Subject: Tracked inspection robot with an arm

Hello,

We inspect pump halls, cable tunnels and tank yards, and want to stop sending people into the bad corners. Please design a remotely driven tracked robot with a five-axis arm that carries our cameras and probes. We expect to take 30 a year.

It has to pass a 700 mm opening and stand in a 750 mm long van bay, arm not counted. Two people lift it in, so keep it under 40 kg. It should drive at 3 km/h or more, for an hour on a charge, cross 50 mm door sills, and climb and turn on 20° ramps with the arm drawn in.

The arm must hold a 2 kg tool 850 mm out from the shoulder, and reach 1.2 m above the floor. Our tools have four M3 screws on a 38 mm square, and an M8 A-coded four-pin plug that wants 24 V, 1 A and CAN. The whole robot should run on 24 V.

It works in rain, spray and grit, from 0 to 40 °C. Nothing may hang outside that could snag. We need an emergency stop within reach on the machine, and it must stop by itself if the radio link drops. The arm must not fall when power goes, and we must be able to free a dead robot and tow it out.

Your maker can be any well-equipped machine builder: machining, sheet metal and welding in house, with the usual suppliers for castings, forgings, extrusions, rubber, formed, moulded and printed plastics, plating and electronics.

Regards,
Inspection Services

**Design reasoning**

**What the ramp and the outstretched arm ask**

Two cases size this robot: turning on a 20° ramp, and holding the tool straight out.

For mass I take the tally of my pieces, 36 kg, plus the 2 kg tool. On the ramp that is 38 × 9.81 × sin 20° = 127 N, or 64 N a track. Skidding round adds about 0.8 × 350 N × 520 / (4 × 452) = 81 N a track, with 520 mm of belt on the ground, belts 452 mm apart and a friction of 0.8 assumed. At the belt's 68 mm pitch radius, 145 N is 9.9 N m. A 200 W planetary gearmotor gives 11.5 N m rated and 23 N m peak. It turns at 150 rpm, and nine teeth of 47.5 mm pitch make that 1.07 m/s.

For the arm I take links of 445 and 433 mm, with the tool face 75 mm beyond the wrist: 953 mm in all. With estimated masses, the level arm asks 9.81 × (2.6 × 0.20 + 2.7 × 0.50 + 1.5 × 0.75 + 0.2 × 0.92 + 2 × 0.953) = 50 N m of the shoulder, and about 17 N m of the elbow.

**A low waist ahead of a tilted hull**

The obvious layout is a flat hull with the arm on its back. My arm column is 324 mm from foot to shoulder. On an 84 mm hull with 45 mm under it, the shoulder would stand 453 mm up. I put the column ahead of the hull instead, with its foot 49 mm off the ground, and the shoulder comes down to 373 mm. The hull tilts by 25°, nose up, which leaves depth under its belly for a welded bracket that carries the column.

The loaded arm weighs 88 N and its centre is 0.57 m from the shoulder, so 0.37 m beyond the front axle: 33 N m of tipping. The other 29 kg, taken only 0.2 m behind that axle, give 57 N m. That is enough on the level. On the same cautious figures nothing is left in hand when it faces down a 20° ramp, so there the arm stays drawn in. The computer enforces this. It runs the tracks only with the arm drawn in, because at the crest of a ramp the robot would swing down before they could stop. It lets the arm out only while the inertial unit shows less than 5° of tilt, whichever way. At 5°, with the 29 kg taken 0.15 m up, the arm's 35 N m stand against 53.

The hull is 3 mm 5052 sheet, rolled and welded to milled 6061 ends. At 30 a year that needs no tooling. The pedestal is a cast A356 cone with 4 mm walls, on six M8.

A dead robot may have to be dragged up the ramp with its belts locked: 38 × 9.81 × (sin 20° + 0.8 × cos 20°) = 408 N. So a boss is welded into the hull's tail for an M8 lifting eye, which is rated for 140 kg. The eye comes in the box, and a set screw keeps grit out of the thread.

**Track pods that don't fold sideways**

Each belt runs round a rear sprocket, a front idler and a raised top idler, with three road wheels on the lower run. The triangle leaves room inside the loop for the mounting bolts of the tilted hull; the highest lies 116 mm above the low axles, outside any flat loop on these wheels.

A single side plate would be simplest. But 100 N sideways at the front idler acts about 330 mm from the hull's bolts, and even an uncut 5 mm plate 208 mm high would bend about 8 mm. I use two 5 mm 6061 plates, 95 mm apart between their middles, joined by a milled truss, two braces and a stay. The same push then becomes about 350 N along each plate. I estimate 0.7 mm of bending, to be tested. Six M6 enter 15 mm into bosses on the hull.

The belt is press-moulded rubber on an aramid ply, with inner lugs for the drive. Wheels are acetal, turned or milled. Their bearing seats are 0.1 mm under size; at 40 °C the acetal grows about 0.055 mm away from the steel, which leaves 0.045 mm of press while the wheel is new. Acetal also creeps, so a lasting grip isn't shown: it has to be tested on aged, warm wheels, and if the rings turn, the seats need metal sleeves. The sprocket has its own two 6004 bearings and a 20 mm 42CrMo4 shaft, so the gearmotor carries torque and not the belt's pull. ABS side housings are vacuum formed.

Without handles the 36 kg could land on someone's foot, so each side has two carrying straps, of rubber on fabric plies. They lie flat on the housing, under flanged posts that pass through it and are screwed into truss and braces with M6. Slots let a hand 85 mm wide bow them out, by 36 mm at the front and 43 mm at the rear. Each strap takes 36 × 9.81 / 4 = 88 N.

**Joints with the wires inside**

Solid-shaft gearmotors would be simpler to fit at the arm's joints, but the cables would then loop round the outside and snag. For the first four joints I use hollow strain wave units with frameless motors, and a thin tube through each for the wires.

- Waist: size 20, 30 N m rated at the joint. A 20° slope asks 50 × sin 20° = 17 N m.
- Shoulder: size 25, 67 N m against 50. The waist's size 20 unit is rated 40 N m, so it would fall short here.
- Elbow: size 17, 24 N m against 17. Size 14 has 7.8 N m and loses.
- Roll: size 14, 7.8 N m. With the wrist bent square, and its weight taken at the plate's face, the tool asks 2 × 9.81 × 0.075 = 1.5 N m.
- Wrist: a 30 W gearmotor and 2:1 bevel gears, 5 N m against the same 1.5.

Waist, shoulder and elbow have 1 N m spring brakes on their rotors. Through 160:1, the shoulder's holds 160 N m. The roll joint has none and relies on its reducer's friction.

Inside the upper arm, one milled 6061 channel joins the two reducer outputs. Turret, elbow housing and forearm are A356 castings with machined seats. The wrist's fork, tongue and tool plate are 7075, and the domes over the motors are printed PA12.

**Rain, and the air inside**

A tight hull has its own problem: 40 K of warming raises the pressure by about 14 kPa, which is some 950 N on a 306 × 222 mm deck. So the hull breathes through a membrane vent, sheltered behind the pedestal. Each track's gearmotor reaches into the hull through a cup with a radial O-ring, which slides in its collar when the pod flexes. The seams of the upper arm and of the motor domes are 0.6 mm wide and filled with sealant, and felt rings guard the first four joints.

**Power, stop and release**

A 24 V, 20 Ah battery lies low in the hull. Seven equal servo boards drive the motors. Tracks, waist and shoulder have a power feed each, and a fifth feed goes to the elbow's board and on to the forearm's and the wrist's. A CAN bus links the boards and also reaches the M8 socket in the wrist, which the wrist's board feeds with 24 V. The stop button opens two channels: one drops the drive relay, the other shuts every servo board. A watchdog opens both if the computer no longer hears the driver. A key switch lifts the brakes without drive power: those of the tracks, or those of the arm while the key is held against its spring. The arm would then drop, so someone must support it first. With a flat battery, the charger feeds the key switch.

**Building it and getting back in**

The hull is welded first, and its pod bosses and collars are machined afterwards. Each pod is built on its inner frame and bolted on; then come sprocket, belt, wheels and outer frame. The top idler is the last of the wheels, and goes in under the slack belt. The outer side housing follows, and the carrying straps go on over it. The joint modules are tested on the bench before they enter the arm. The wrist, its motor and two boards slide into the forearm as one cartridge. The deck hooks in at the rear and closes with two screws under the nose, so battery and fuses are reached with the robot on its tracks.

**Against the brief**

- 700 mm opening: met, 612 mm wide over the posts of the carrying straps.
- 750 mm bay: met, 673 mm, or 679 with the front idlers fully out.
- Under 40 kg: to be weighed. The tally is 36 kg, which leaves less than 4 kg for its errors. Two people have four straps to lift by; how they carry is to be tested.
- 3 km/h: met, 3.8 km/h at rated speed.
- One hour: 20 Ah / (2 × 8.3 A + 0.6 A) = 1.16 h at rated traction. To be tested, with the arm working.
- 50 mm sills: the front axle is 76.5 mm up, so the belt meets the edge below it. To be tested.
- 20° ramp with turns: missed on paper, and to be tested. It asks 9.9 N m of the 11.5 rated, before belt losses, and 145 N of grip a track, where a friction of 0.8 gives only 140 N. The road wheels must sit a few millimetres below idler and sprocket, to skid on about 260 mm of belt: 64 + 0.8 × 350 × 260 / (4 × 452) = 104 N. How far has to be tested, as the robot will then rock a little. With the arm out it can nod from the front road wheels onto the idlers, 130 mm ahead of them; the tool, 888 mm ahead, then dips 888 / 130 = 7 mm for each millimetre.
- 2 kg at 850 mm: met on level ground, at 953 mm.
- 1.2 m height: met, 1,326 mm.
- Tool interface: met for plate, plug and CAN, with four M3 on a 38 mm square and an M8 A-coded four-pin socket. Its 24 V stays open: the wrist's board passes on the drive rail, which has 7 × 4.2 = 29.4 V from a full battery, and up to 31.5 V in braking. Unless the buyer confirms that the tools bear this, that board needs a 24 V regulator.
- Robot on 24 V: met, all from one 24 V battery.
- Nothing outside to snag: partly missed. The robot's own cables run inside, and the carrying straps lie flat, but the tool's lead loops past the wrist from the socket in the fork. The socket must move into the tongue; the way for its wires has to be worked out, and may cost some of the wrist's swing.
- Rain, spray, grit and 0 to 40 °C: to be tested.
- Stop button and radio loss: provided, to be tested.
- Arm holds without power: met by brakes at four joints, with 160 N m against 50 at the shoulder, 100 against 17 at waist and elbow, and 0.1 × 50 × 2 = 10 against 1.5 at the wrist; the roll joint's friction is to be tested.
- Freeing and towing: met. The brakes release, and if the belts stay locked the drag is 408 N, where the eye in the tail is rated for 140 × 9.81 = 1,373 N.

Other weak spots: the posts of the carrying straps also clamp the outer frames, so they must be back in before the robot drives. The side housings hang 15 mm above the ground, lower than the hull's 45 mm. The elbow's board can only be changed with the arm parted, and the arm's sealant must be cut and renewed at a service. The battery can't feed all the motors' peaks at once, so the computer shares out its 60 A.

Two changes aren't yet in the model that follows: the lower road wheels, and the tool's socket in the tongue. Both hold up its release.

design.py (build123d, millimetres) builds the pieces and their assembly, and ends with product, the parts list, where each made piece names the folder of its shop programs. Its other words: bodies: what moves as one, the first standing still; joins: how the copies of a body hold; joints: a tree, each at 0 in the pose drawn; couples: gears, screws, belts and cables; rolls: how it runs on the floor; cables: drawn only; order: each copy with the way it comes from, and how far; show: about six seconds of the product at work; along: threaded on before the wire is fixed; yearly: how many are made in a year; spec: the ratings, loads, sizes and flows of such a product; drives: what moves each axis; tools: tool points with their payload. Part 1 of 5:

FILE: design.py
"""A tracked inspection robot with a five-axis arm."""

import math
from collections import defaultdict
from functools import cache
from typing import NamedTuple

from build123d import *


# ---- Pose
WAIST_ANGLE = 9.5
SHOULDER_ANGLE = 37  # forward from upright
ELBOW_ANGLE = 77.5  # from straight
ROLL_ANGLE = 8
WRIST_ANGLE = 19

# ---- Track pods; w is measured outward from the middle of a belt
SIDES = {"Left": -1, "Right": 1}
POD_X = 226
WHEEL_Y = 260  # low wheels, ahead of and behind the top wheel
WHEEL_RISE = 120
WHEEL_R = 64.5
WHEEL_W = 42  # half width
WHEEL_RIM = 3.5
BELT_T = 7
BELT_W = 38  # half width
BELT_R = WHEEL_R + BELT_T
BEAD_W, BEAD_H = 2.5, 1
CLEATS = 32
CLEAT_SPAN, CLEAT_SAG, CLEAT_W, CLEAT_H = 52, 10, 10, 5
CLEAT_START = 20  # along the belt from under the front wheel
LUG_FOOT, LUG_TIP, LUG_H, LUG_W = 15, 7, 9, 24
GROOVE_W = 13  # half width of the way that the wheels leave for the lugs
GROOVE_DEPTH = LUG_H + 1.5
WEB_W = GROOVE_W + 4
WHEEL_Z = BELT_R + CLEAT_H
SLOPE = math.degrees(math.atan2(WHEEL_RISE, WHEEL_Y))
SLOPE_RUN = math.hypot(WHEEL_Y, WHEEL_RISE)
CORD_R = WHEEL_R + BELT_T / 2
CORD_T, CORD_W = 1, 35  # thickness and half width of the aramid ply
CORD_PIN_D = 3  # the mould's pins that hold the ply by its edges
BELT_PITCH = (2 * WHEEL_Y + 2 * SLOPE_RUN + 2 * math.pi * CORD_R) / CLEATS
SPROCKET_TEETH = 9
SPROCKET_HUB_D, SPROCKET_FLATS, SPROCKET_PLAY, SPROCKET_FLANGE = 35, 32, 0.06, 6  # the hub drives the wheel by a hexagon
SPROCKET_BOLT_R, SPROCKET_BOLTS = 22.5, 6
ROAD_R = 32
IDLERS = [(-WHEEL_Y, 0), (0, WHEEL_RISE)]
ROAD_WHEELS = [(y, ROAD_R - WHEEL_R) for y in (-130, 0, 130)]
AXLES = IDLERS + ROAD_WHEELS
TRUSS_T, TRUSS_BAR, TRUSS_NODE, TRUSS_ROUND = 12, 4.5, (13, 13), 3.2  # the webs between the two frames: thickness, width of a bar, width and depth of a node, inside corners
TRUSS_START, TRUSS_SLOPE, TRUSS_BAY = (-180, -3), 14, 78  # from behind the front idler to the hull's bolts
TRESTLE_FOOT, BRACE_LEG = 10, 7.5  # the feet lie under the hull's bolts
AXLE_D, AXLE_BODY, SPIGOT_D, SPIGOT_L, SPIGOT_PLAY = 12, 16, 10, 4, 0.06
SLEEVE_BORE, AXLE_THREAD, NODE_THREAD = AXLE_D + 0.1, 13, 12.5
WHEEL_BEARING, WHEEL_BEARING_W = (12, 28, 8), 6  # 6001, and where it begins
WHEEL_PRESS = 0.1  # the seats are so much under the bearings, and still grip when the acetal is warm
DRIVE_BEARING, DRIVE_BEARING_W = (20, 42, 12), 35  # 6004
SHAFT_SEAL = (30, 40, 7)
HOUSING_D, HOUSING_W, HOUSING_FLANGE_R, HOUSING_BOLT_R, HOUSING_EAR = 50, 25, 41, 36, 11
FRAME_W, FRAME_T, FRAME_R, FRAME_RIM, FRAME_BOSS = 45, 5, 44, 7, 10.5
FRAME_OUT = FRAME_W + FRAME_T
TENSION_TRAVEL, CAM_R, CAM_T, CAM_SWEEP = 12, 19, 4, 300  # a snail cam at each end of a front axle
CAM_PIN_Y = CAM_R + 4.3 - WHEEL_Y  # the cam bears on the head of an M5 screw
PLUG_HOLE = 30  # the way to the inner cam
COVER_W, COVER_DEPTH, COVER_R, COVER_EDGE, COVER_WALL = 43, 30, 61, 27, 3
COVER_OUT = COVER_W + COVER_DEPTH
COVER_SCREWS = [(-200, -16), (0, -8), (200, -16), (0, 85)]
HANDLE_STRAP, HANDLE_HOLDS = (222, 32, 4), (68, 93)  # length, width and thickness; its slots take posts that stand so far from its middle
HANDLE_POST, HANDLE_FLANGE, HANDLE_SEAT = 15, (26, 3), 18  # diameter, flange over the strap, and where the screw's head bears
TRACTION_D, TRACTION_L, TRACTION_W = 52, 158, 60  # gearmotor, and where its face lies
TRACTION_PILOT, TRACTION_BOLT_R, TRACTION_SHAFT, TRACTION_SHAFT_L = 28, 20, 12, 26
TRACTION_BRAKE, TRACTION_LEAD_R = (40, 30), 22.5  # the leads run back along the brake, so that they pass the hull's opening with it
CUP_D, CUP_FLANGE = 61, 4
DRIVE_KEY, TRACTION_KEY = (6, 32, 3.5), (4, 16, 2.5)  # DIN 6885 A: width, length, depth in the shaft

# ---- Hull; s runs up its slope from the centre of the tail, n is square to the deck
HULL_X = POD_X - COVER_OUT
HULL_R, HULL_L, HULL_WALL = 42, 222, 3
HULL_TAIL = (WHEEL_Y, 87)  # y of the tail's centre
TOW_BOSS, TOW_THREAD = (20, 19), 14  # diameter and length; it ends clear of the gearmotors' brakes
SEAT_N = HULL_R - HULL_WALL - 0.2  # where the deck's gasket lies
HULL_END_T, HULL_END_SKIN, DECK_T, GASKET_T, GASKET_W = 8, 2.5, 2, 2, 8
HULL_END_FLANGE = 5  # the shell butts on it, so that the weld, ground flush, lies away from the sealing face
SHELL_X = HULL_X - HULL_END_FLANGE
BULKHEAD_S, BULKHEAD_T = 235, 3  # across the nose, over the tips of the bracket's cheeks
BULKHEAD_HOLES, BULKHEAD_HOLE_D = [(0, 0), (72, 0), (118, 0)], 36
RIB_H, RIB_X, RIB_S = 16, 142, (22, 205)  # the frame that keeps the deck flat on its gasket
DECK_RAIL_W, DECK_RAIL_T, SHELL_EDGE = 12, 6, 11  # the rails' seat under the deck, and the angle by which the shell stops short of it
HOOK_S, DECK_SWING = 2.5, 10  # where the side ribs bear under the rear rail, and the angle at which they slide in
PANEL_S, PANEL_X, RELEASE_X = 188, 34, 84  # stop button on the deck's high end; main switch, charging socket and the brakes' key switch beside it
BRACE_S, BRACE_N, STAY_INSET = (70, 207), (-29, 21), 17  # the pod's bolts: a pair across under each brace, and a pair along under the stay
STAY_S = (BRACE_S[0] + STAY_INSET, BRACE_S[1] - STAY_INSET)
HULL_BOLTS = [(s, n) for s in BRACE_S for n in BRACE_N] + [(s, BRACE_N[0]) for s in STAY_S]
BOSS_D, BOSS_H, BOSS_THREAD = 15, COVER_OUT - FRAME_OUT, 17  # the pod's frame stands on them
COLLAR_D, COLLAR_H, COLLAR_BORE, COLLAR_LEAD, COLLAR_RIB = 62, 11, 57, 0.8, 3  # round the gearmotor's way; the motor cup seals in it, and ribs as high tie it to the bosses
RAIL_X, RAIL, RAIL_S = 62, (15, 6), (16, 212)
PILLARS, PILLAR_D = [(x, 181) for x in (-RAIL_X, RAIL_X)], 10
HATCH = (60, 150, 213)  # opening from the hull into the bracket: width, from, to
TRAY_N, TRAY_T, TRAY_X, TRAY_S = HULL_WALL + RAIL[1] - HULL_R, 3, 143, (23, 207)
TRAY_TOP = TRAY_N + TRAY_T
TRAY_SCREW_S = (30, 197)
BATTERY, BATTERY_S = (154, 133, 52), 106.5
BATTERY_STOPS = [(side * (BATTERY[0] / 2 + 2.8), s) for side in (-1, 1) for s in (50, 86)]
PAD, PAD_GAP = (40, 30, 3), 2  # foam between strap and battery
STRAP_W, STRAP_T, STRAP_R, STRAP_FOOT = 40, 1.5, 1.5, 17
STRAP_SCREWS = [(x, s * (BATTERY[1] / 2 + 12)) for x in (-11, 11) for s in (-1, 1)]
BOARD_T, STANDOFF_H = 1.6, 6
SERVO, SERVO_HOLES = (56, 46), (49, 39)
POWER, POWER_HOLES, POWER_AT = (110, 60), (103, 53), (-111, 148)
COMPUTER, COMPUTER_HOLES, COMPUTER_AT = (85, 56), (58, 49), (111, 132)
SERVO_PLUGS = {"motor": (-24.3, 0), "power in": (7, 3.6), "power out": (7, -3.6), "bus in": (16.6, 19.8), "bus out": (16.6, -19.8), "hall": (25, 10.2), "encoder": (25, -10.2), "tool": (17.5, 13), "brake": (17.5, -13)}
OUTLETS = ("waist", "shoulder", "elbow", "left", "right")
POWER_PLUGS = {"battery": (-42, -17.5), "charger": (31.2, -26), "computer": (-4, 25.5), "stop": (15.5, 26), "release": (39.5, 26), "track bus": (27.5, 26), "arm bus": (41.6, -26), "dump": (51, 0), "thermal": (50.8, -16.5)}
POWER_PLUGS |= {name: (41, 9 * k - 18) for k, name in enumerate(OUTLETS)}
XT30_PITCH, XT120_PITCH, MR30_PITCH = 5, 11, 3.5
TRACTION_BOARDS = [(111, 56), (-111, 56)]
RADIO, RADIO_HOLES, RADIO_AT = (44, 24, 14), 52, (111, 193)
DUMP, DUMP_HOLES, DUMP_X = (50, 16, 16), (39.7, 21.4), -105  # braking resistor on the bulkhead

# ---- Pedestal and its bracket
PEDESTAL_Y = -65
FOOT_Z, FOOT_R, FOOT_H = 49, 85, 27
CONE_FOOT_R, CONE_TOP_R, PEDESTAL_H, PEDESTAL_EDGE = 83, 71.5, 150, 5
PEDESTAL_WALL, PEDESTAL_DECK = 4, 8
PEDESTAL_BOLT_R, PEDESTAL_BOLTS, PEDESTAL_BOSS, PEDESTAL_THREAD = 70, 6, 16, 17
LIP_R, LIP_WALL, LIP_H = 64, 4, 9  # carries the waist's dust ring
FLOOR_T, FLOOR_R, FLOOR_X, FLOOR_SKIN = 15, 79.5, 45, 3
LID_R, LID_T, LID_SCREW_R, LID_EAR, LID_THREAD = 61, 3, 66, 11, 7  # under the pedestal
LID_OPENING_R, LID_GASKET_GAP, LID_BOARD_Y = 57, 1.3, 24.5
CHEEK_X, CHEEK_T, FRONT_Y = 36, 4, 24
DRAIN_THREAD, DRAINS = (10, 1), [(0, -50), (0, 50)]  # in the lid, so that no water rises to the boards
VENT_THREAD, VENT_AT = (12, 1), (22, 132)  # the hull breathes through the bracket's front, in the pedestal's shelter
DUCT_Z, DUCT_D = 98, 20
DUCT_TUBE, DUCT_Y = (16, 1.5), (6, 34)  # bridges the gap from pedestal to bracket, with the arm's cables potted in it

# ---- Arm; each link has its joint axis along x, and its length along z
SHOULDER_Z = 373
JOINT_GAP = 0.5  # on each side of a joint's middle plane
SEAM = 0.15
SEALED_SEAM = 0.6  # round the domes and the upper arm's cover, filled with sealant
CHAMFER, BLEND = 13, 6  # round the joint faces
DOME_X = CHAMFER + 1.5  # seam between a casting and its dome
TURRET_R, TURRET_Z, LEDGE_Z = 69.5, 218, 302
TURRET_WALL, TURRET_FLANGE, TURRET_PILOT_R, TURRET_BOLT_R, TURRET_BOLTS, TURRET_THREAD = 4.5, 10, 48, 54, 8, 10
BAND_Z, BAND_WEB = 199.5, 6
GUTTER, GUTTER_START = (4, 2), 38  # width and depth of the two grooves that drain the band's dish under the turret
SHOULDER_SEAT_D = 112  # machined, wider than the motor housing's foot
SHELL = 3  # covers and domes
DOME_TAB, DOME_SCREW_Z = (9, 4.3, 11.5), 7  # width, thickness and length of a dome's tab, and its screw's distance from the seam
DOME_LIP_ANGLE = 35  # where a dome's lip begins, on each side of x
AERIAL, AERIAL_R, AERIAL_TILT = (40, 10, 1), 62, 40  # in the shoulder's dome, which is plastic and stands above hull and tracks
ARM_L, ARM_ROOT_R, ARM_TIP_R, ARM_T, ARM_EDGE = 445, 69.5, 49.5, 69, 43
ARM_SPLIT, END_SEAM = ARM_T - ARM_EDGE, SEALED_SEAM / 2
ARM_FLOOR, ARM_STEP = 14, 5.5  # the pockets step out along the chamfers
SPAR_X, SPAR_T, SPAR_TIP_T = 53, 8, 6
SPAR_INSET, SPAR_WALL, SPAR_SHELF = 16.5, 3, 46  # from the arm's outline; the shelves pass over the reducers' screws
SPAR_OUT, SPAR_SINK, SPAR_SINK_D = SPAR_X + SPAR_T, 1.5, 10
SPAR_ROWS, SPAR_BOSS, SPAR_SCREW_X, SPAR_THREAD = (52, 222, 402), 14.5, 22, 9.3
SPAR_SCREWS = [(side * (ARM_ROOT_R + (ARM_TIP_R - ARM_ROOT_R) * z / ARM_L - SPAR_INSET - SPAR_BOSS / 2), z) for z in SPAR_ROWS for side in (-1, 1)]
ARM_COVER_SCREWS = [48, 222, 410]
ELBOW_R, SLEEVE_R, FOREARM_SEAM = 48, 39.5, 163
NOTCH_Z, NOTCH_LEAN = 62, 22  # the wall that faces the upper arm's end
CAST_WALL = 3.5
ROLL_FACE = 174  # output face of the roll joint, from the elbow
ELBOW_BOARD_AT, ELBOW_CARRIER_SCREWS = (16, 64), [(-12, 52), (12, 52)]
ELBOW_LEADS, LEAD_SLOT_R = 30, 39.5  # the motor's leads pass the pilot in a slot, at this angle from y
FOREARM_L = 433  # elbow to wrist
ROOT_WALL, ROOT_SEAT_D = 6, 42.5  # machined on both faces; the inner one is spot-faced through the pilot
WRIST_R, WRIST_H, WRIST_EDGE = 34, 23, 14  # half width, half thickness
SLOT_H, SLOT_BACK = 8, 13  # half height, and depth behind the axis
MOUTH, MOUTH_R, MOUTH_L = (61, 39), 8, 42
FORK_R, FORK_H, FORK_SPIGOT, FORK_SCREWS = 29.5, 14, 28, [(-35, -5.5), (-35, 5.5)]
CAP_SCREWS = [(-21, -22.5), (21, -22.5)]
UPPER_BEARING, LOWER_BEARING, WRIST_BEARING_Z, WRIST_FLANGE, WRIST_FLANGE_T = (12, 21, 5), (15, 24, 5), 8.8, 2, 1.1  # F6801 and F6802
PINION_BEARING, PINION_BEARING_Y = (15, 24, 5), -31.6  # 6802
WRIST_HUB_D, WRIST_KEY, WRIST_END_D, WRIST_FLATS = UPPER_BEARING[0], (4, 14, 2.5), 10, 7
WRIST_FLATS_PLAY = 0.1  # off the shaft, so that every bought bevel wheel slides on
BEVEL_M, BEVEL_FACE, BEVEL_PINION, BEVEL_WHEEL, BEVEL_Z, BEVEL_BACK = 1.25, 7, 20, 40, -1.5, 17.2
WRIST_MOTOR, WRIST_BRAKE, WRIST_MOTOR_BOLT_R, WRIST_MOTOR_PILOT = (32, 116), (28, 20), 13, 19
MOTOR_PLATE_T = 5
MOTOR_PLATE_SCREWS = [(x, z) for x in (-20, 20) for z in (-13, 13)]
CARRIER_SCREW, CARRIER_FOOT = (26.3, 7), 4.5  # beside the rails, so that a driver passes them
FOREARM_BOARD_Y, FOREARM_BOARD_Z = -200, 17  # the backs of the two boards; their plugs lie between them, so that they pass the mouth plugged
ENCODER_SCREW_Y, ENCODER_THREAD = 15, 4.2
ENCODER_WAY_W, ENCODER_WAY_Z, ENCODER_LEAD_Z = 6, FORK_H + 1, 17.3  # the way for its cable through the fork's spigot: width, floor and the cable's height
TOOL_SOCKET_Y, TOOL_LEAD_X, TOOL_PLUG_D = -21, -18.3, 11  # M8 socket, IEC 61076-2-104, sunk in the fork's side
CHANNEL_W, CHANNEL_X = 5, TOOL_LEAD_X + 2  # open to the side of fork and motor plate, so that the socket goes in with its lead soldered on
TONGUE_W, TONGUE_T, NECK_D, NECK_Y = 25, 15.6, 32, 38
TOOL_Y, PLATE, PLATE_T, PLATE_HOLES = 75, 44, 3, 38
PLATE_SPIGOT, PLATE_SCREW_R, PLATE_SCREW_Y = (29, 8), 11.5, 54


# ---- Joint modules. z = 0 is the seat of the reducer's flange, and the output looks up.
class Motor(NamedTuple):
    """A frameless motor."""
    d: float
    stack: float
    length: float  # over the end windings
    gap_d: float
    bore: float
    rim: float
    torque: float
    grams: tuple  # stack, windings, rotor


class Joint(NamedTuple):
    """A hollow strain wave unit, its motor and the housing that joins them."""
    name: str
    size: int
    ratio: int
    rated: float
    flange: tuple  # diameter, thickness
    bolts: tuple  # radius, count, thread, length
    body: tuple  # diameter, depth below the seat
    face: float  # output face above the seat
    output: tuple  # diameter, bolt radius, count, thread
    shaft: tuple  # diameter, bore, length
    input: tuple  # diameter, bolt radius
    grams: tuple  # housing, output, input
    motor: Motor
    neck: tuple  # diameter, length
    pilot: float
    barrel: float
    back: float  # thickness of the housing's rear wall
    brake: bool
    tube: float  # diameter of the cable tube
    cap: float  # diameter of the output's recess, and of the next link's pilot
    standpipe: float = 0  # how far the tube stands above its cap, out of any water

    @property
    def input_z(self):
        return self.face + 1 - self.shaft[2]

    @property
    def stack_z(self):
        return self.input_z - 2 - self.motor.stack

    @property
    def rear_z(self):
        return self.input_z - MOTOR_ROOM - self.back

    @property
    def reader_z(self):
        return self.rear_z - BRAKE_L * self.brake + PILOT_H

    @property
    def tube_z(self):
        return self.reader_z - READER_L - RING_GAP - RING_T

    @property
    def mouth_z(self):
        return self.face + CAP_H + self.standpipe


MOTOR_ROOM, HUB_L, HUB_SCREWS = 18, 16, 6
TAIL_D, TAIL_FLATS = 20, 18.5  # the rotor hub's tail, which carries brake disc and encoder ring
BRAKE_D, BRAKE_L, BRAKE_FLANGE, BRAKE_SCREW_R = 54, 12, (68.5, 2.5), 32
BRAKE_PILOT, PILOT_H = 57.6, 1  # the brake is centred in the housing, and the reader in the brake
READER_D, READER_L, READER_SCREW_R, RING_D, RING_T, RING_GAP = 43, 7, 18.5, 30, 2, 0.5
TUBE_BEARING = (17, 23, 4)  # 6703 in the reader; it carries the output's ring and the tube's rear end
TUBE_WALL, CAP_H = 0.5, 4.5
FELT_T, FELT_W, SHOULDER_FELT_T = 1.5, 6, 3  # as squeezed
FELT_FREE = 7 / 6
MOTOR_50 = Motor(50, 8, 16, 35, 26, 1.6, 0.25, (39.6, 45, 32.5))
MOTOR_60 = Motor(60, 10, 19, 43, 33, 1.8, 0.5, (67.9, 70, 53.6))
MOTOR_70 = Motor(70, 10, 20, 51, 40, 2, 0.75, (89.2, 102.9, 71.6))
WAIST = Joint("Waist", 20, 100, 40, (95, 8), (42, 12, 3, 20), (74, 25.5), 19, (62, 23, 8, 4), (26, 21, 51.5), (34, 13.75), (938, 276, 120), MOTOR_60, (95, 4), 78, 69, 0, True, 15, 31, 15)
SHOULDER = Joint("Shoulder", 25, 160, 67, (115, 9), (51, 12, 4, 50), (90, 27.5), 21, (76, 28.5, 12, 4), (35, 29, 55.5), (42, 17.75), (1428, 420, 200), MOTOR_70, (110, SPAR_X + JOINT_GAP - 21), 78, 78, 5, True, 15, 40)
ELBOW = Joint("Elbow", 17, 100, 24, (84, 7), (37, 12, 3, 55), (64, 28.5), 20, (54, 20, 12, 3), (24, 19, 56.5), (32, 13), (680, 200, 95), MOTOR_60, (80, 40), 69, 69, 0, True, 15, 29)
ROLL = Joint("Forearm", 14, 100, 7.8, (74, 7), (32, 8, 3, 16), (54, 26), 19, (45, 17, 8, 3), (18, 14, 52.5), (27, 10.25), (483, 142, 74), MOTOR_50, (72, 3), 58, 58, 4, False, 11, 26)
JOINTS = (WAIST, SHOULDER, ELBOW, ROLL)
WAIST_FACE_Z = TURRET_Z - BAND_WEB
PEDESTAL_SEAT = WAIST_FACE_Z - WAIST.face - WAIST.neck[1] - FOOT_Z
ELBOW_FACE_X = SPAR_TIP_T - SPAR_OUT
ELBOW_SEAT_X = ELBOW_FACE_X + ELBOW.face + ELBOW.neck[1]
ROLL_SEAT = ROLL_FACE - ROLL.face - ROLL.neck[1]

# ---- Metric screws
PITCH = {2: 0.4, 2.5: 0.45, 3: 0.5, 4: 0.7, 5: 0.8, 6: 1, 8: 1.25}
CLEAR = {2: 2.4, 2.5: 2.9, 3: 3.4, 4: 4.5, 5: 5.5, 6: 6.6, 8: 9}
CAP_HEAD = {2: 3.8, 2.5: 4.5, 3: 5.5, 4: 7, 5: 8.5, 6: 10, 8: 13}
SOCKET = {2: 1.5, 2.5: 2, 3: 2.5, 4: 3, 5: 4, 6: 5, 8: 6}
SUNK_HEAD = 2.24  # ISO 10642, times the thread
TAPPING_D, TAPPING_PILOT = 2.2, 1.7
UP = (Align.CENTER, Align.CENTER, Align.MIN)
DOWN = (Align.CENTER, Align.CENTER, Align.MAX)


# ======== Sketches and features that many pieces share

def sin(degrees):
    return math.sin(math.radians(degrees))


def cos(degrees):
    return math.cos(math.radians(degrees))


def tan(degrees):
    return math.tan(math.radians(degrees))


def circle_of(radius, count, start=0):
    return [(radius * cos(start + k * 360 / count), radius * sin(start + k * 360 / count)) for k in range(count)]


def corners_of(length, width):
    return [(x * length / 2, y * width / 2) for x in (-1, 1) for y in (-1, 1)]


def bolt_circle(radius, count):
    """Bolts that straddle the x axis."""
    return circle_of(radius, count, 180 / count)


def outline(*corners, plane=Plane.XY):
    """A closed sketch through (u, v), or (u, v, c) for a corner with a chamfer c, or with a radius -c."""
    points = []
    for k, corner in enumerate(corners):
        here = Vector(corner[:2])
        if len(corner) > 2 and corner[2] > 0:
            points += [here + (Vector(corners[n % len(corners)][:2]) - here).normalized() * corner[2] for n in (k - 1, k + 1)]
        else:
            points.append(here)
    with BuildSketch() as sketch:
        with BuildLine():
            Polyline(*points, close=True)
        make_face()
        for corner in corners:
            if len(corner) > 2 and corner[2] < 0:
                fillet(sketch.vertices().sort_by_distance(Vector(corner[:2]))[0], -corner[2])
    return plane * sketch.sketch


def turn(*corners, mode=Mode.ADD):
    """Revolves the half section through (r, z) about z."""
    revolve(outline(*corners, plane=Plane.XZ), Axis.Z, mode=mode)


def rod(d, low, high, at=((0, 0),), plane=Plane.XY, mode=Mode.ADD):
    """Cylinders on a plane's points, from low to high along its normal."""
    with Locations(*[plane.location * Pos(*point, low) for point in at]):
        Cylinder(d / 2, high - low, align=UP, mode=mode)


def bore(d, low, high, at=((0, 0),), plane=Plane.XY):
    rod(d, low, high, at, plane, Mode.SUBTRACT)


def block(x, y, z, mode=Mode.ADD):
    """A box between (low, high) on each axis."""
    with Locations((min(x), min(y), min(z))):
        Box(*(abs(b - a) for a, b in (x, y, z)), align=Align.MIN, mode=mode)


def tapped(size, depth, at, plane):
    """Blind threads that go in from the plane, drilled two pitches deeper."""
    bore(size, -depth, 0, at, plane)
    bore(size - PITCH[size], -depth - 2 * PITCH[size], -depth, at, plane)


def countersunk(size, depth, at, plane):
    bore(CLEAR[size], -depth, 0, at, plane)
    with Locations(*[plane.location * Pos(*point) for point in at]):
        Cone(CLEAR[size] / 2, SUNK_HEAD * size / 2, (SUNK_HEAD * size - CLEAR[size]) / 2, align=DOWN, mode=Mode.SUBTRACT)


def sunk_in_wall(size, depth, at, plane):
    """In a curved wall, which stands a little above the plane."""
    countersunk(size, depth, at, plane)
    bore(SUNK_HEAD * size, 0, 2, at, plane)


def top(z):
    return Plane.XY.offset(z)


def underside(z):
    return Plane((0, 0, z), x_dir=(1, 0, 0), z_dir=(0, 0, -1))


def facing(way, x):
    """The plane at x that looks along +x or -x; its points are (way * y, z)."""
    return Plane((x, 0, 0), x_dir=(0, way, 0), z_dir=(way, 0, 0))


def hexagon_of(across_flats, corner=0):
    """Its corners lie along x, and are rounded to this radius."""
    return outline(*[(x, y, -corner) for x, y in circle_of(across_flats / 2 / cos(30), 6)])


def eared(d, points, width):
    """A disc with an ear for each screw."""
    with BuildSketch() as sketch:
        Circle(d / 2)
        add([bar_between((0, 0), point, width) for point in points])
        fillet([v for v in sketch.vertices() if abs(math.hypot(v.X, v.Y) - d / 2) < 0.01 and min(math.dist((v.X, v.Y), point) for point in points) < math.hypot(*points[0]) - d / 2 + width / 2], 6.5)
    return sketch.sketch


def keyseat(key, shaft_d, z):
    """A closed keyseat on the +x side of a shaft along z."""
    extrude(facing(1, shaft_d / 2 - key[2]) * Pos(0, z) * slot(key[1], key[0], 90), key[0], mode=Mode.SUBTRACT)


def keyway(key, shaft_d, low, high):
    block((0, keyway_top(key, shaft_d)), (-key[0] / 2, key[0] / 2), (low, high), Mode.SUBTRACT)


def keyway_top(key, shaft_d):
    return shaft_d / 2 + key[0] - key[2] + 0.3


def slot(length, width, angle=0):
    with BuildSketch() as sketch:
        SlotOverall(length, width, rotation=angle)
    return sketch.sketch


def rounded_box(length, width, radius):
    with BuildSketch() as sketch:
        RectangleRounded(length, width, radius)
    return sketch.sketch


def bar_between(a, b, width):
    with BuildSketch() as sketch:
        SlotCenterPoint((Vector(a) + Vector(b)) / 2, Vector(b), width)
    return sketch.sketch


def windows_in(sketch, radius):
    """The roomier faces of a sketch, with their corners rounded."""
    shrunk = [Face(gap.outer_wire().offset_2d(-radius)) for gap in sketch.faces() if gap.area > 0.8 * radius * gap.outer_wire().length]
    return Sketch([Face(face.outer_wire().offset_2d(radius)) for face in shrunk])


def rounded_inside(sketches, radius):
    """Sketches joined into one, with the inside corners that a cutter leaves."""
    with BuildSketch() as joined:
        add(sketches)
    face = joined.face()
    holes = [Face(wire.offset_2d(-radius).offset_2d(radius)) for wire in face.inner_wires()]
    return Sketch([Face(face.outer_wire().offset_2d(radius).offset_2d(-radius))]) - holes


# ======== Track pods. Flat pieces lie with x along the ground and y up, about the middle of the low wheels.

def track_outline(radius):
    """The rounded triangle that lies at this radius round the three wheels."""
    with BuildSketch() as sketch:
        Polygon((-WHEEL_Y, 0), (WHEEL_Y, 0), (0, WHEEL_RISE), align=None)
        offset(amount=radius)
    return sketch.sketch


def belt_place(run):
    """The wheel line's point (y, z) and the outward direction in degrees, this far along the cords."""
    wheels, way = [(-WHEEL_Y, 0), (0, WHEEL_RISE), (WHEEL_Y, 0)], 270
    for k, wrap in enumerate((180 - SLOPE, 2 * SLOPE, 180 - SLOPE)):
        here, there = Vector(wheels[k]), Vector(wheels[(k + 1) % 3])
        if run <= math.radians(wrap) * CORD_R:
            return here, way - math.degrees(run / CORD_R)
        run, way = run - math.radians(wrap) * CORD_R, way - wrap
        if run <= (there - here).length:
            return here + (there - here).normalized() * run, way
        run -= (there - here).length


LUG_PLACES = [belt_place(CLEAT_START + k * BELT_PITCH) for k in range(CLEATS)]
SPROCKET_ANGLE = next(way for point, way in LUG_PLACES if (point - Vector(WHEEL_Y, 0)).length < 0.01)


def pod_point(s, n):
    """A point of the hull's side, on a pod's flat pieces."""
    return HULL_TAIL[0] - s * cos(SLOPE) + n * sin(SLOPE), HULL_TAIL[1] - WHEEL_Z + s * sin(SLOPE) + n * cos(SLOPE)


def hull_point(y, z):
    """(s, n) of a point y, z."""
    y, z = y - HULL_TAIL[0], z - HULL_TAIL[1]
    return z * sin(SLOPE) - y * cos(SLOPE), z * cos(SLOPE) + y * sin(SLOPE)


POD_BOLTS = [pod_point(*point) for point in HULL_BOLTS]
TRESTLE_HEADS = [pod_point(s, sum(BRACE_N) / 2) for s in BRACE_S] + [pod_point(sum(STAY_S) / 2, BRACE_N[0])]
TRUSS_POINTS = [(TRUSS_START[0] + k * TRUSS_BAY * cos(TRUSS_SLOPE), TRUSS_START[1] + k * TRUSS_BAY * sin(TRUSS_SLOPE)) for k in range(4)]
TRUSS_NODES = {-1: (0, 1, 3), 1: (0, 2)}  # those that lie on the inner frame, and on the outer
TRUSS_BARS = [((0, -1), (0, 1)), ((0, 1), (1, -1)), ((1, -1), (2, 1)), ((2, 1), (3, -1))]
FRAME_NODES = {way: [TRUSS_POINTS[k] for k in nodes] + TRESTLE_HEADS * (way > 0) for way, nodes in TRUSS_NODES.items()}
HANDLE_POINTS = FRAME_NODES[1][:4]  # a carrying strap on the truss, and one on the two braces
HANDLES = [HANDLE_POINTS[:2], HANDLE_POINTS[2:]]
HOUSING_BOLTS = bolt_circle(HOUSING_BOLT_R, 4)
TRACTION_BOLTS = circle_of(TRACTION_BOLT_R, 4)
TRACTION_AT = hull_point(WHEEL_Y, WHEEL_Z)


def cleat_and_lug():
    """One pitch of the belt, outward along +x: a crescent outside, and a drive lug inside."""
    with BuildPart() as cleat:
        with BuildSketch(Plane.YZ.offset(BELT_R - 3)):
            with BuildLine() as middle:
                ThreePointArc((-CLEAT_SAG / 2, -CLEAT_SPAN / 2), (CLEAT_SAG / 2, 0), (-CLEAT_SAG / 2, CLEAT_SPAN / 2))
            SlotArc(middle.line.edge(), CLEAT_W)
        extrude(amount=CLEAT_H + 3, dir=(1, 0, 0))
        fillet(cleat.faces().sort_by(Axis.X)[-1].edges(), 2)
        flank = (LUG_FOOT - LUG_TIP) / 2 / LUG_H
        extrude(outline((WHEEL_R - LUG_H, -LUG_TIP / 2, -1.5), (WHEEL_R + 2, -LUG_FOOT / 2 - 2 * flank), (WHEEL_R + 2, LUG_FOOT / 2 + 2 * flank), (WHEEL_R - LUG_H, LUG_TIP / 2, -1.5)), LUG_W / 2, both=True)
    return cleat.part


@cache
def make_track_cords():
    with BuildPart() as cords:
        extrude(track_outline(CORD_R + CORD_T / 2) - track_outline(CORD_R - CORD_T / 2), CORD_W, both=True)
    return cords.part


CORD_PINS = [point + Vector(cos(way), sin(way)) * CORD_R for point, way in LUG_PLACES[::2]]


@cache
def make_track():
    pitch, cords = cleat_and_lug(), make_track_cords()
    with BuildPart() as track:
        extrude(track_outline(BELT_R + BEAD_H), BELT_W, both=True)
        extrude(track_outline(BELT_R + 5) - track_outline(BELT_R), BELT_W - BEAD_W, both=True, mode=Mode.SUBTRACT)
        extrude(track_outline(WHEEL_R), BELT_W, both=True, mode=Mode.SUBTRACT)
        with Locations(*[Location(point, (0, 0, way)) for point, way in LUG_PLACES]):
            add(pitch)
        add(cords, mode=Mode.SUBTRACT)
        for side in (-1, 1):
            bore(CORD_PIN_D, *sorted((side * (CORD_W - 2), side * BELT_W)), [(point.X, point.Y) for point in CORD_PINS])
    return track.part


def cover_body(wall=0):
    """A side housing as a solid, or the room inside it."""
    with BuildPart() as body:
        extrude(track_outline(COVER_R - wall), COVER_DEPTH - wall, dir=(0, 0, 1))
        fillet(body.faces().sort_by(Axis.Z)[-1].edges(), COVER_EDGE - wall)
    return body.part


@cache
def plain_cover():
    with BuildPart() as cover:
        add(cover_body())
        add(cover_body(COVER_WALL), mode=Mode.SUBTRACT)
        countersunk(3, COVER_WALL, COVER_SCREWS, top(COVER_DEPTH))
    return cover.part


def inner_cover_holes(side):
    """The ways for the hull's collar, bosses and ribs, and to the tension cam."""
    with BuildSketch() as sketch:
        with Locations(Pos(pod_point(0, 0)) * Rot(0, 0, -SLOPE)):
            add(mirror(hull_end_outline(1), Plane.YZ, mode=Mode.PRIVATE))
        with Locations((-WHEEL_Y, 0)):
            Circle(PLUG_HOLE / 2)
        if side > 0:
            mirror(about=Plane.YZ, mode=Mode.REPLACE)
    return sketch.sketch


def inner_cover(side):
    holes = inner_cover_holes(side)
    with BuildPart() as cover:
        add(plain_cover())
        extrude(top(COVER_DEPTH) * holes, COVER_DEPTH / 2, dir=(0, 0, -1), mode=Mode.SUBTRACT)
    return cover.part


def make_left_inner_cover():
    return inner_cover(-1)


def make_right_inner_cover():
    return inner_cover(1)


def outer_cover(side):
    """With the ways for the carrying straps' posts."""
    with BuildPart() as cover:
        add(plain_cover())
        bore(HANDLE_POST + 0.6, COVER_DEPTH - COVER_WALL, COVER_DEPTH, [(side * y, z) for y, z in HANDLE_POINTS])
    return cover.part


def make_left_outer_cover():
    return outer_cover(-1)


def make_right_outer_cover():
    return outer_cover(1)


def make_handle_post():
    """z = 0 lies on the outer frame. Its flange keeps the strap on, and its screw's head is sunk."""
    r, hole, sink, (flange, thick) = HANDLE_POST / 2, CLEAR[6] / 2, (CAP_HEAD[6] + 1) / 2, HANDLE_FLANGE
    under = COVER_OUT - FRAME_OUT + HANDLE_STRAP[2]
    with BuildPart() as post:
        turn((hole, 0), (r, 0, 0.3), (r, under), (flange / 2, under, 0.5), (flange / 2, under + thick, 1.5), (sink, under + thick, 0.5), (sink, HANDLE_SEAT), (hole, HANDLE_SEAT))
    return post.part


def frame_windows(way):
    """What is cut out between rim, chords, struts and bosses. They make triangles from node to node."""
    (front, high), (first, middle, last), rear, (start, second, _, end) = IDLERS, ROAD_WHEELS, (WHEEL_Y, 0), TRUSS_POINTS
    edge, tongue = FRAME_R - FRAME_RIM / 2, 2 * CAM_R + 2
    ridge, rim_n = (-WHEEL_Y / 2 - edge * sin(SLOPE), WHEEL_RISE / 2 + edge * cos(SLOPE)), edge + TRACTION_AT[1]
    chords = [(start, end), (start, first), (middle, end)]
    struts = [(start, ridge), (first, second), (second, ridge), (second, high), (middle, (0, WHEEL_RISE + edge)), (end, last), (rear, last)]
    solid = [Pos(rear) * Circle(FRAME_R), bar_between(front, start, tongue), Pos(front) * Rectangle(2 * FRAME_RIM, 2 * FRAME_R)]
    if way > 0:
        rear_head, front_head, stay_head = TRESTLE_HEADS
        chords += [(end, stay_head), (stay_head, rear_head), (end, pod_point(BRACE_S[1], rim_n))]
        struts += [(stay_head, last), (stay_head, front_head), (front_head, high), (last, pod_point(BRACE_S[0], rim_n))]
        solid += [bar_between(rear_head, rear, tongue - 8)]
    else:
        rear_low, rear_high, front_low, front_high, rear_foot, front_foot = POD_BOLTS
        chords += [(front_high, high), (rear_foot, last), (rear_low, rear_high)]
        struts += [(front_low, rear_low), (front_low, front_high), (end, high)]
        solid += [bar_between(end, point, 2 * FRAME_BOSS + 2) for point in (front_low, front_foot)] + [bar_between(rear, point, 2 * FRAME_BOSS + 2) for point in (rear_low, rear_high)]
    solid += [Pos(point) * Circle(FRAME_BOSS) for point in frame_seats(way)] + [Pos(point) * Circle(6) for point in COVER_SCREWS]
    return windows_in(track_outline(FRAME_R - FRAME_RIM) - [bar_between(*ends, FRAME_RIM) for ends in chords] - [bar_between(*ends, FRAME_T) for ends in struts] - solid, 4)


def frame(way):
    windows = frame_windows(way)
    with BuildPart() as plate:
        extrude(track_outline(FRAME_R), FRAME_T, dir=(0, 0, 1))
        extrude(windows, FRAME_T, dir=(0, 0, 1), mode=Mode.SUBTRACT)
        bore(SPIGOT_D, 0, FRAME_T, frame_seats(way))
        extrude(Pos(-WHEEL_Y, 0) * slot(SPIGOT_D + 0.2 + TENSION_TRAVEL, SPIGOT_D + 0.2), FRAME_T, mode=Mode.SUBTRACT)
        bore(DRIVE_BEARING[1], 0, FRAME_T, [(WHEEL_Y, 0)])
        bore(CLEAR[4], 0, FRAME_T, [(WHEEL_Y + x, y) for x, y in HOUSING_BOLTS])
        bore(5, 0, FRAME_T, [(CAM_PIN_Y, 0)])
        bore(3, 0, FRAME_T, COVER_SCREWS)
    return plate.part


def frame_seats(way):
    return AXLES[1:] + FRAME_NODES[way] + POD_BOLTS * (way < 0)


def make_inner_frame():
    return frame(-1)


def make_outer_frame():
    return frame(1)


# ---- Truss, stay and braces close each pod to a box. They lie with y = w, and z through their thickness.

def on_frame(way, w=FRAME_W):
    """The plane that looks at a frame; its points are (x, 0)."""
    return Plane((0, way * w, 0), x_dir=(1, 0, 0), z_dir=(0, way, 0))


def web_node(x, way):
    return Pos(x, way * (FRAME_W - TRUSS_NODE[1] / 2)) * Rectangle(*TRUSS_NODE)


def web_spigots(xs, way):
    for x in xs:
        with Locations(on_frame(way).location * Pos(x, 0)):
            add(spigot())


@cache
def spigot():
    with BuildPart() as spigot:
        turn((0, 0), ((SPIGOT_D - SPIGOT_PLAY) / 2, 0), ((SPIGOT_D - SPIGOT_PLAY) / 2, SPIGOT_L, 0.5), (0, SPIGOT_L))
    return spigot.part


def truss_outline():
    nodes = [web_node(k * TRUSS_BAY, way) for way, ks in TRUSS_NODES.items() for k in ks]
    return rounded_inside(nodes + [bar_between(*[(k * TRUSS_BAY, way * (FRAME_W - TRUSS_BAR)) for k, way in ends], TRUSS_BAR) for ends in TRUSS_BARS], TRUSS_ROUND)


def make_pod_truss():
    """Carries a side force from the front idler to the hull."""
    plan = truss_outline()
    with BuildPart() as truss:
        extrude(plan, TRUSS_T / 2, both=True)
        for way, ks in TRUSS_NODES.items():
            web_spigots([k * TRUSS_BAY for k in ks], way)
            tapped(6, NODE_THREAD, [(k * TRUSS_BAY, 0) for k in ks], on_frame(way, FRAME_W + SPIGOT_L))
    return truss.part


def trestle_outline(span, bar):
    """Its legs leave room for the bolts' heads and their key."""
    heel, knee = span / 2 + TRUSS_NODE[0] / 2, span / 2 - CAP_HEAD[6] / 2 - TRUSS_ROUND
    sole, step, crown = -FRAME_W, TRESTLE_FOOT - FRAME_W, TRUSS_NODE[0] / 2
    leg = bar * math.hypot(knee - crown, FRAME_W - step) / (FRAME_W - step)
    half = [(knee - leg, sole), (heel, sole), (heel, step), (knee, step), (crown, FRAME_W - TRUSS_BAR), (crown - leg, FRAME_W - TRUSS_BAR), (knee - leg, step)]
    return rounded_inside([web_node(0, 1), outline(*half), outline(*[(-x, w) for x, w in reversed(half)])], TRUSS_ROUND)


def trestle(span, bar):
    """Two of the hull's bolts clamp its feet and the inner frame to the hull; its head holds the outer frame."""
    plan, feet = trestle_outline(span, bar), (-span / 2, span / 2)
    with BuildPart() as piece:
        extrude(plan, TRUSS_T / 2, both=True)
        web_spigots(feet, -1)
        web_spigots([0], 1)
        bore(CLEAR[6], -TRESTLE_FOOT, SPIGOT_L, [(x, 0) for x in feet], on_frame(-1))
        tapped(6, NODE_THREAD, [(0, 0)], on_frame(1, FRAME_W + SPIGOT_L))
    return piece.part


BRACE, STAY = (BRACE_N[1] - BRACE_N[0], BRACE_LEG), (STAY_S[1] - STAY_S[0], TRUSS_BAR)


def make_pod_brace():
    return trestle(*BRACE)


def make_pod_stay():
    return trestle(*STAY)


def make_axle():
    """It has a spigot with an M6 thread in each frame."""
    end, r, seat = FRAME_W + SPIGOT_L, SPIGOT_D / 2 - 0.02, -WHEEL_BEARING_W - WHEEL_BEARING[2]
    with BuildPart() as axle:
        turn((0, -end), (r, -end, 0.5), (r, -FRAME_W), (AXLE_BODY / 2, -FRAME_W, 0.3), (AXLE_BODY / 2, seat, 0.3), (AXLE_D / 2, seat), (AXLE_D / 2, FRAME_W - 0.1, 0.4), (r, FRAME_W - 0.1), (r, end, 0.5), (0, end))
        for plane in (top(end), underside(-end)):
            tapped(6, AXLE_THREAD, [(0, 0)], plane)
    return axle.part


def plain_ring(bore_d, d, length, edge=0.3):
    with BuildPart() as ring:
        turn((bore_d / 2, 0, edge), (d / 2, 0, edge), (d / 2, length, edge), (bore_d / 2, length, edge))
    return ring.part


def make_axle_sleeve():
    return plain_ring(SLEEVE_BORE, AXLE_BODY, FRAME_W - WHEEL_BEARING_W - WHEEL_BEARING[2])


def make_bearing_spacer():
    return plain_ring(SLEEVE_BORE, AXLE_BODY, 2 * WHEEL_BEARING_W)


def grooved_wheel(radius):
    """Two dished rims with the lugs' groove between them, on two bearings."""
    seat, hollow = (WHEEL_BEARING[1] - WHEEL_PRESS) / 2, radius - WHEEL_RIM
    half = [(seat - 1.5, WHEEL_BEARING_W), (seat, WHEEL_BEARING_W), (seat, WEB_W, 0.5), (hollow, WEB_W, -1), (hollow, WHEEL_W, 0.3), (radius, WHEEL_W, 2), (radius, GROOVE_W), (radius - GROOVE_DEPTH, GROOVE_W)]
    with BuildPart() as wheel:
        turn(*half, *[(r, -z, *edge) for r, z, *edge in reversed(half)])
    return wheel.part


def idler_windows():
    gaps = Circle(WHEEL_R - GROOVE_DEPTH - WHEEL_RIM) - Circle(WHEEL_BEARING[1] / 2 + 5)
    return windows_in(gaps - [bar_between((0, 0), point, 5) for point in circle_of(WHEEL_R, 5)], 6.5)


def make_idler():
    windows = idler_windows()
    with BuildPart() as idler:
        add(grooved_wheel(WHEEL_R))
        extrude(windows, WEB_W, both=True, mode=Mode.SUBTRACT)
    return idler.part


def make_road_wheel():
    return grooved_wheel(ROAD_R)


SPROCKET_SCREWS = bolt_circle(SPROCKET_BOLT_R, SPROCKET_BOLTS)
SPROCKET_HOLES, SPROCKET_HOLE_D = circle_of(39, SPROCKET_BOLTS), 22


def sprocket_windows():
    gaps = Circle(WHEEL_R - GROOVE_DEPTH - 4) - Circle(SPROCKET_BOLT_R + 5.5)
    return windows_in(gaps - [bar_between((0, 0), point, 7) for point in bolt_circle(WHEEL_R, SPROCKET_BOLTS)], 6.5)


def make_sprocket_wheel():
    windows = sprocket_windows()
    root, mouth = WHEEL_R - GROOVE_DEPTH, LUG_FOOT / 2 + 1.6
    pocket = outline((root, -LUG_TIP / 2 - 0.6, -3.2), (WHEEL_R + 1, -mouth), (WHEEL_R + 1, mouth), (root, LUG_TIP / 2 + 0.6, -3.2))
    with BuildPart() as wheel:
        with BuildSketch():
            Circle(WHEEL_R - 0.5)
            with PolarLocations(0, SPROCKET_TEETH):
                add(pocket, mode=Mode.SUBTRACT)
        extrude(amount=GROOVE_W, both=True)
        extrude(hexagon_of(SPROCKET_FLATS, 3.2), GROOVE_W, both=True, mode=Mode.SUBTRACT)
        bore(CLEAR[4], -GROOVE_W, GROOVE_W, SPROCKET_SCREWS)
        extrude(windows, GROOVE_W, both=True, mode=Mode.SUBTRACT)
    return wheel.part


def make_sprocket_drum():
    hollow = WHEEL_R - WHEEL_RIM
    with BuildPart() as drum:
        turn((SPROCKET_HUB_D / 2, GROOVE_W, 0.5), (WHEEL_R, GROOVE_W, 0.5), (WHEEL_R, WHEEL_W, 2), (hollow, WHEEL_W, 0.3), (hollow, WEB_W, -1), (SPROCKET_HUB_D / 2, WEB_W, 0.5))
        bore(CLEAR[4], GROOVE_W, WEB_W, SPROCKET_SCREWS)
        bore(SPROCKET_HOLE_D, GROOVE_W, WEB_W, SPROCKET_HOLES)
    return drum.part


def make_sprocket_hub():
    """Its flange lies inboard, so that the outer drum comes off for the belt. The screws only keep the drums on."""
    shaft, land, seat, end = DRIVE_BEARING[0] / 2, SHAFT_SEAL[0] / 2, (SPROCKET_HUB_D - SPROCKET_PLAY) / 2, DRIVE_BEARING_W
    nose, back, rim = shaft + 3.9, -WEB_W - SPROCKET_FLANGE, SPROCKET_BOLT_R + 5.5  # the nose bears on the inner rings only
    flats = Circle(SPROCKET_HUB_D) - hexagon_of(SPROCKET_FLATS - SPROCKET_PLAY)
    with BuildPart() as hub:
        turn((shaft, -end, 0.3), (nose, -end), (nose, 1 - end), (land, 1 - end, 0.6), (land, back), (rim, back, 0.3), (rim, -WEB_W, 0.3), (seat, -WEB_W), (seat, WEB_W, 0.5), (land, WEB_W), (land, end - 1, 0.6), (nose, end - 1), (nose, end), (shaft, end, 0.3))
        extrude(top(-GROOVE_W - 0.2) * flats, end, dir=(0, 0, 1), mode=Mode.SUBTRACT)
        bore(4, back, -WEB_W, SPROCKET_SCREWS)
        keyway(DRIVE_KEY, DRIVE_BEARING[0], -end, end)
    return hub.part


DRIVE_END = DRIVE_BEARING_W + DRIVE_BEARING[2]
DRIVE_COLLAR, DRIVE_BORE, DRIVE_BORE_END = 7, 9, 22
DRIVE_SOCKET = TRACTION_SHAFT_L + DRIVE_END + DRIVE_COLLAR - TRACTION_W


def make_drive_shaft():
    """The collar's end takes the gearmotor's shaft and key; an end screw clamps bearings and hub."""
    r, foot = DRIVE_BEARING[0] / 2, -DRIVE_END - DRIVE_COLLAR
    with BuildPart() as shaft:
        turn((TRACTION_SHAFT / 2, foot, 0.5), (r + 3, foot, 0.5), (r + 3, -DRIVE_END, 0.3), (r, -DRIVE_END), (r, DRIVE_END - 0.5, 0.8), (0, DRIVE_END - 0.5),
             (0, foot + DRIVE_SOCKET + 4), (TRACTION_SHAFT / 2, foot + DRIVE_SOCKET + 4))
        bore(DRIVE_BORE, foot, DRIVE_BORE_END)
        tapped(8, 16, [(0, 0)], top(DRIVE_END - 0.5))
        keyseat(DRIVE_KEY, 2 * r, 0)
        keyway(TRACTION_KEY, TRACTION_SHAFT, foot, foot + DRIVE_SOCKET - 2)
    return shaft.part

def make_bearing_housing():
    """Its bearing stands 2 out, and centres it in the frame."""
    seal, seat = SHAFT_SEAL[1] / 2, DRIVE_BEARING[1] / 2 - 0.01
    plan = eared(HOUSING_D + 1, HOUSING_BOLTS, HOUSING_EAR)
    with BuildPart() as housing:
        turn((seal, HOUSING_W, 0.5), (HOUSING_D / 2, HOUSING_W, 0.5), (HOUSING_D / 2, FRAME_W - 6), (HOUSING_FLANGE_R, FRAME_W - 6, 0.5), (HOUSING_FLANGE_R, FRAME_W, 0.3), (seat, FRAME_W, 0.5), (seat, DRIVE_BEARING_W), (seal, DRIVE_BEARING_W))
        extrude(plan, FRAME_W, dir=(0, 0, 1), mode=Mode.INTERSECT)
        bore(4, FRAME_W - 6, FRAME_W, HOUSING_BOLTS)
    return housing.part


CUP_ORING, CUP_GLAND = (54, 1.5), (1.15, 2)  # depth and width of its groove
CUP_SCREW_Z, CUP_SHOULDER, CUP_END = TRACTION_W - 4.5, COVER_OUT - COLLAR_H - 0.5, COVER_OUT - 1
CUP_RING_Z, CUP_RING_R = CUP_END - 3.5, COLLAR_BORE / 2 - CUP_GLAND[0]
CUP_GROOVE = (CUP_RING_Z - CUP_GLAND[1] / 2, CUP_RING_Z + CUP_GLAND[1] / 2)


def make_motor_cup():
    """Its nose slides in the hull's collar, where an O-ring seals it radially, however the pod flexes."""
    pilot, spigot, mouth, nose = TRACTION_PILOT / 2, DRIVE_BEARING[1] / 2 - 0.02, TRACTION_D / 2 + 0.2, COLLAR_BORE / 2 - 0.06
    near, far = CUP_GROOVE
    plan = eared(CUP_D + 1, HOUSING_BOLTS, HOUSING_EAR)
    with BuildPart() as cup:
        turn((pilot, FRAME_OUT - 2.5, 0.3), (spigot, FRAME_OUT - 2.5, 0.5), (spigot, FRAME_OUT), (HOUSING_FLANGE_R, FRAME_OUT, 0.3), (HOUSING_FLANGE_R, FRAME_OUT + CUP_FLANGE, 0.3), (CUP_D / 2, FRAME_OUT + CUP_FLANGE),
             (CUP_D / 2, CUP_SHOULDER, 0.3), (nose, CUP_SHOULDER), (nose, near), (CUP_RING_R, near), (CUP_RING_R, far), (nose, far), (nose, CUP_END, 0.6), (mouth, CUP_END, 0.3), (mouth, TRACTION_W), (pilot, TRACTION_W, 0.5))
        extrude(plan, COVER_OUT, dir=(0, 0, 1), mode=Mode.INTERSECT)
        bore(CLEAR[4], FRAME_OUT, FRAME_OUT + CUP_FLANGE, HOUSING_BOLTS)
        bore(CLEAR[5], CUP_SCREW_Z, TRACTION_W, TRACTION_BOLTS)
        bore(9, FRAME_OUT - 2.5, CUP_SCREW_Z, TRACTION_BOLTS)
    return cup.part


def make_tension_cam():
    """It rises so slowly that it stays where a pin spanner leaves it; the axle's bolt then clamps it."""
    angles = [CAM_SWEEP * (k / 10 - 0.5) for k in range(11)]
    spiral = [Vector(cos(a), sin(a)) * (CAM_R + TENSION_TRAVEL * a / CAM_SWEEP) for a in angles]
    with BuildPart() as cam:
        with BuildSketch():
            with BuildLine():
                for k in range(0, 10, 2):
                    ThreePointArc(*spiral[k:k + 3])
                Line(spiral[-1], spiral[0])
            make_face()
        extrude(amount=CAM_T)
        bore(CLEAR[6], 0, CAM_T)
        bore(3, 0, CAM_T, circle_of(9.5, 2, 90))
    return cam.part


# ======== Hull. Its pieces lie with x across, y = s and z = n.

def hull_outline(radius):
    return Pos(HULL_L / 2, 0) * slot(HULL_L + 2 * radius, 2 * radius)


def make_hull_shell():
    """Belly, nose and tail, rolled from one sheet."""
    with BuildPart() as shell:
        extrude(Plane.YZ * (hull_outline(HULL_R) - hull_outline(HULL_R - HULL_WALL)), SHELL_X, both=True)
        extrude(outline((0, 0), (HULL_L, 0), (HULL_L + 2 * HULL_R * tan(SHELL_EDGE), 2 * HULL_R), (-2 * HULL_R * tan(SHELL_EDGE), 2 * HULL_R), plane=Plane.YZ), HULL_X, both=True, mode=Mode.SUBTRACT)
        extrude(underside(HULL_WALL - HULL_R) * Pos(0, -sum(HATCH[1:]) / 2) * rounded_box(HATCH[0], HATCH[2] - HATCH[1], 6), HULL_WALL, mode=Mode.SUBTRACT)
        bore(CLEAR[5], -HULL_R, 0, PILLARS)
        bore(TOW_BOSS[0] + 0.2, 0, 2 * HULL_R, plane=Plane((0, 0, 0), x_dir=(1, 0, 0), z_dir=(0, -cos(SLOPE), sin(SLOPE))))  # level, once the hull is tilted
    return shell.part


def make_tow_boss():
    """z = 0 is its outer face, on the hull's tail."""
    d, length = TOW_BOSS
    with BuildPart() as boss:
        rod(d, -length, 0)
        tapped(8, TOW_THREAD, [(0, 0)], top(0))
    return boss.part


def rail_notches(grow=0):
    """Where the deck rails lie in a hull end."""
    start, end = -HULL_R * sin(SHELL_EDGE) - 2, DECK_RAIL_W + 2
    with BuildSketch() as sketch:
        with Locations([(s, DECK_RAIL_N + 10) for s in ((start + end) / 2, HULL_L - (start + end) / 2)]):
            RectangleRounded(end - start + 2 * grow, 20 + 2 * grow, 1.6 + grow)
    return sketch.sketch


def hull_end_pockets():
    roots = [bar_between((s, math.copysign(HULL_R, n)), (s, n), BOSS_D) for s, n in HULL_BOLTS if n < 0]
    return windows_in(hull_outline(SEAT_N - 4) - Pos(TRACTION_AT) * Circle(COLLAR_D / 2) - rail_notches(4) - roots, 5.5)


def hull_end_bosses():
    with BuildSketch() as sketch:
        with Locations([(s, BRACE_N[1]) for s in BRACE_S]):
            Circle(BOSS_D / 2)
        add([bar_between((s, BRACE_N[0]), (near, BRACE_N[0]), BOSS_D) for s, near in zip(BRACE_S, STAY_S)])
    return sketch.sketch


def hull_end_ribs():
    """Collar and bosses, with a rib across each pair and one along the open top."""
    (near, far), (low, high) = BRACE_S, BRACE_N
    ribs = [((near, low), (near, high)), ((far, low), (far, high)), ((near, high), (far, high)), (TRACTION_AT, (near, high))]
    return rounded_inside([hull_end_bosses(), Pos(TRACTION_AT) * Circle(COLLAR_D / 2), *[bar_between(*ends, COLLAR_RIB) for ends in ribs]], 5.2)


def hull_end_outline(gap):
    """All that stands out of a hull end, and this gap round it."""
    (near, far), (low, high) = BRACE_S, BRACE_N
    with BuildSketch() as sketch:
        with Locations(TRACTION_AT):
            Circle(COLLAR_D / 2 + gap)
        with Locations(((near + far) / 2, (low + high) / 2)):
            RectangleRounded(far - near + BOSS_D + 2 * gap, high - low + BOSS_D + 2 * gap, BOSS_D / 2 + gap)
        add(bar_between(TRACTION_AT, (near, high), BOSS_D + 2 * gap - 1))
    return sketch.sketch


def collar_room():
    """With a lead-in for the O-ring."""
    with BuildPart() as room:
        turn((0, 0), (COLLAR_BORE / 2, 0), (COLLAR_BORE / 2, COLLAR_LEAD - COLLAR_H), (COLLAR_BORE / 2 + COLLAR_LEAD, -COLLAR_H), (0, -COLLAR_H))
    return room.part


def hull_end(side):
    """Pocketed on the inside; x = s, y = n, and z = 0 is the outside. The bosses' tops, their blind threads and the collar's bore are cut after welding."""
    pockets, bosses, ribs, notches = hull_end_pockets(), hull_end_bosses(), hull_end_ribs(), rail_notches()
    with BuildPart() as end:
        extrude(hull_outline(HULL_R), HULL_END_FLANGE, dir=(0, 0, 1))
        block((0, HULL_L), (SEAT_N, HULL_R), (0, HULL_END_FLANGE), Mode.SUBTRACT)
        extrude(hull_outline(SEAT_N), HULL_END_T, dir=(0, 0, 1))
        extrude(top(HULL_END_T) * pockets, HULL_END_T - HULL_END_SKIN, dir=(0, 0, -1), mode=Mode.SUBTRACT)
        extrude(top(HULL_END_FLANGE) * notches, HULL_END_T, dir=(0, 0, 1), mode=Mode.SUBTRACT)
        extrude(ribs, COLLAR_H, dir=(0, 0, -1))
        extrude(bosses, BOSS_H, dir=(0, 0, -1))
        with Locations(TRACTION_AT):
            add(collar_room(), mode=Mode.SUBTRACT)
        bore(TRACTION_D + 0.6, 0, HULL_END_T, [TRACTION_AT])
        tapped(6, BOSS_THREAD, [(s, -n) for s, n in HULL_BOLTS], underside(-BOSS_H))
        if side < 0:
            mirror(about=Plane.XY, mode=Mode.REPLACE)
    return end.part


def make_left_hull_end():
    return hull_end(-1)


def make_right_hull_end():
    return hull_end(1)


DECK_RAIL_N = SEAT_N - DECK_RAIL_T
DECK_RAIL = [(-DECK_RAIL_N * tan(SHELL_EDGE), DECK_RAIL_N), (DECK_RAIL_W, DECK_RAIL_N), (DECK_RAIL_W, SEAT_N), (0, SEAT_N), (0, HULL_R), (-HULL_R * sin(SHELL_EDGE), HULL_R * cos(SHELL_EDGE))]
PLUG_X = HULL_X - HULL_END_T


def make_deck_rail():
    """Its step butts the shell's edge, so that this seam and those on both hull ends are welded from outside, and dressed flush."""
    with BuildPart() as rail:
        extrude(outline(*DECK_RAIL, plane=Plane.YZ), SHELL_X, both=True)
    return rail.part


DUMP_SCREWS = [(way * DUMP_HOLES[0] / 2, way * DUMP_HOLES[1] / 2) for way in (-1, 1)]
BULKHEAD_SCREWS = [(DUMP_X + x, n) for x, n in DUMP_SCREWS]
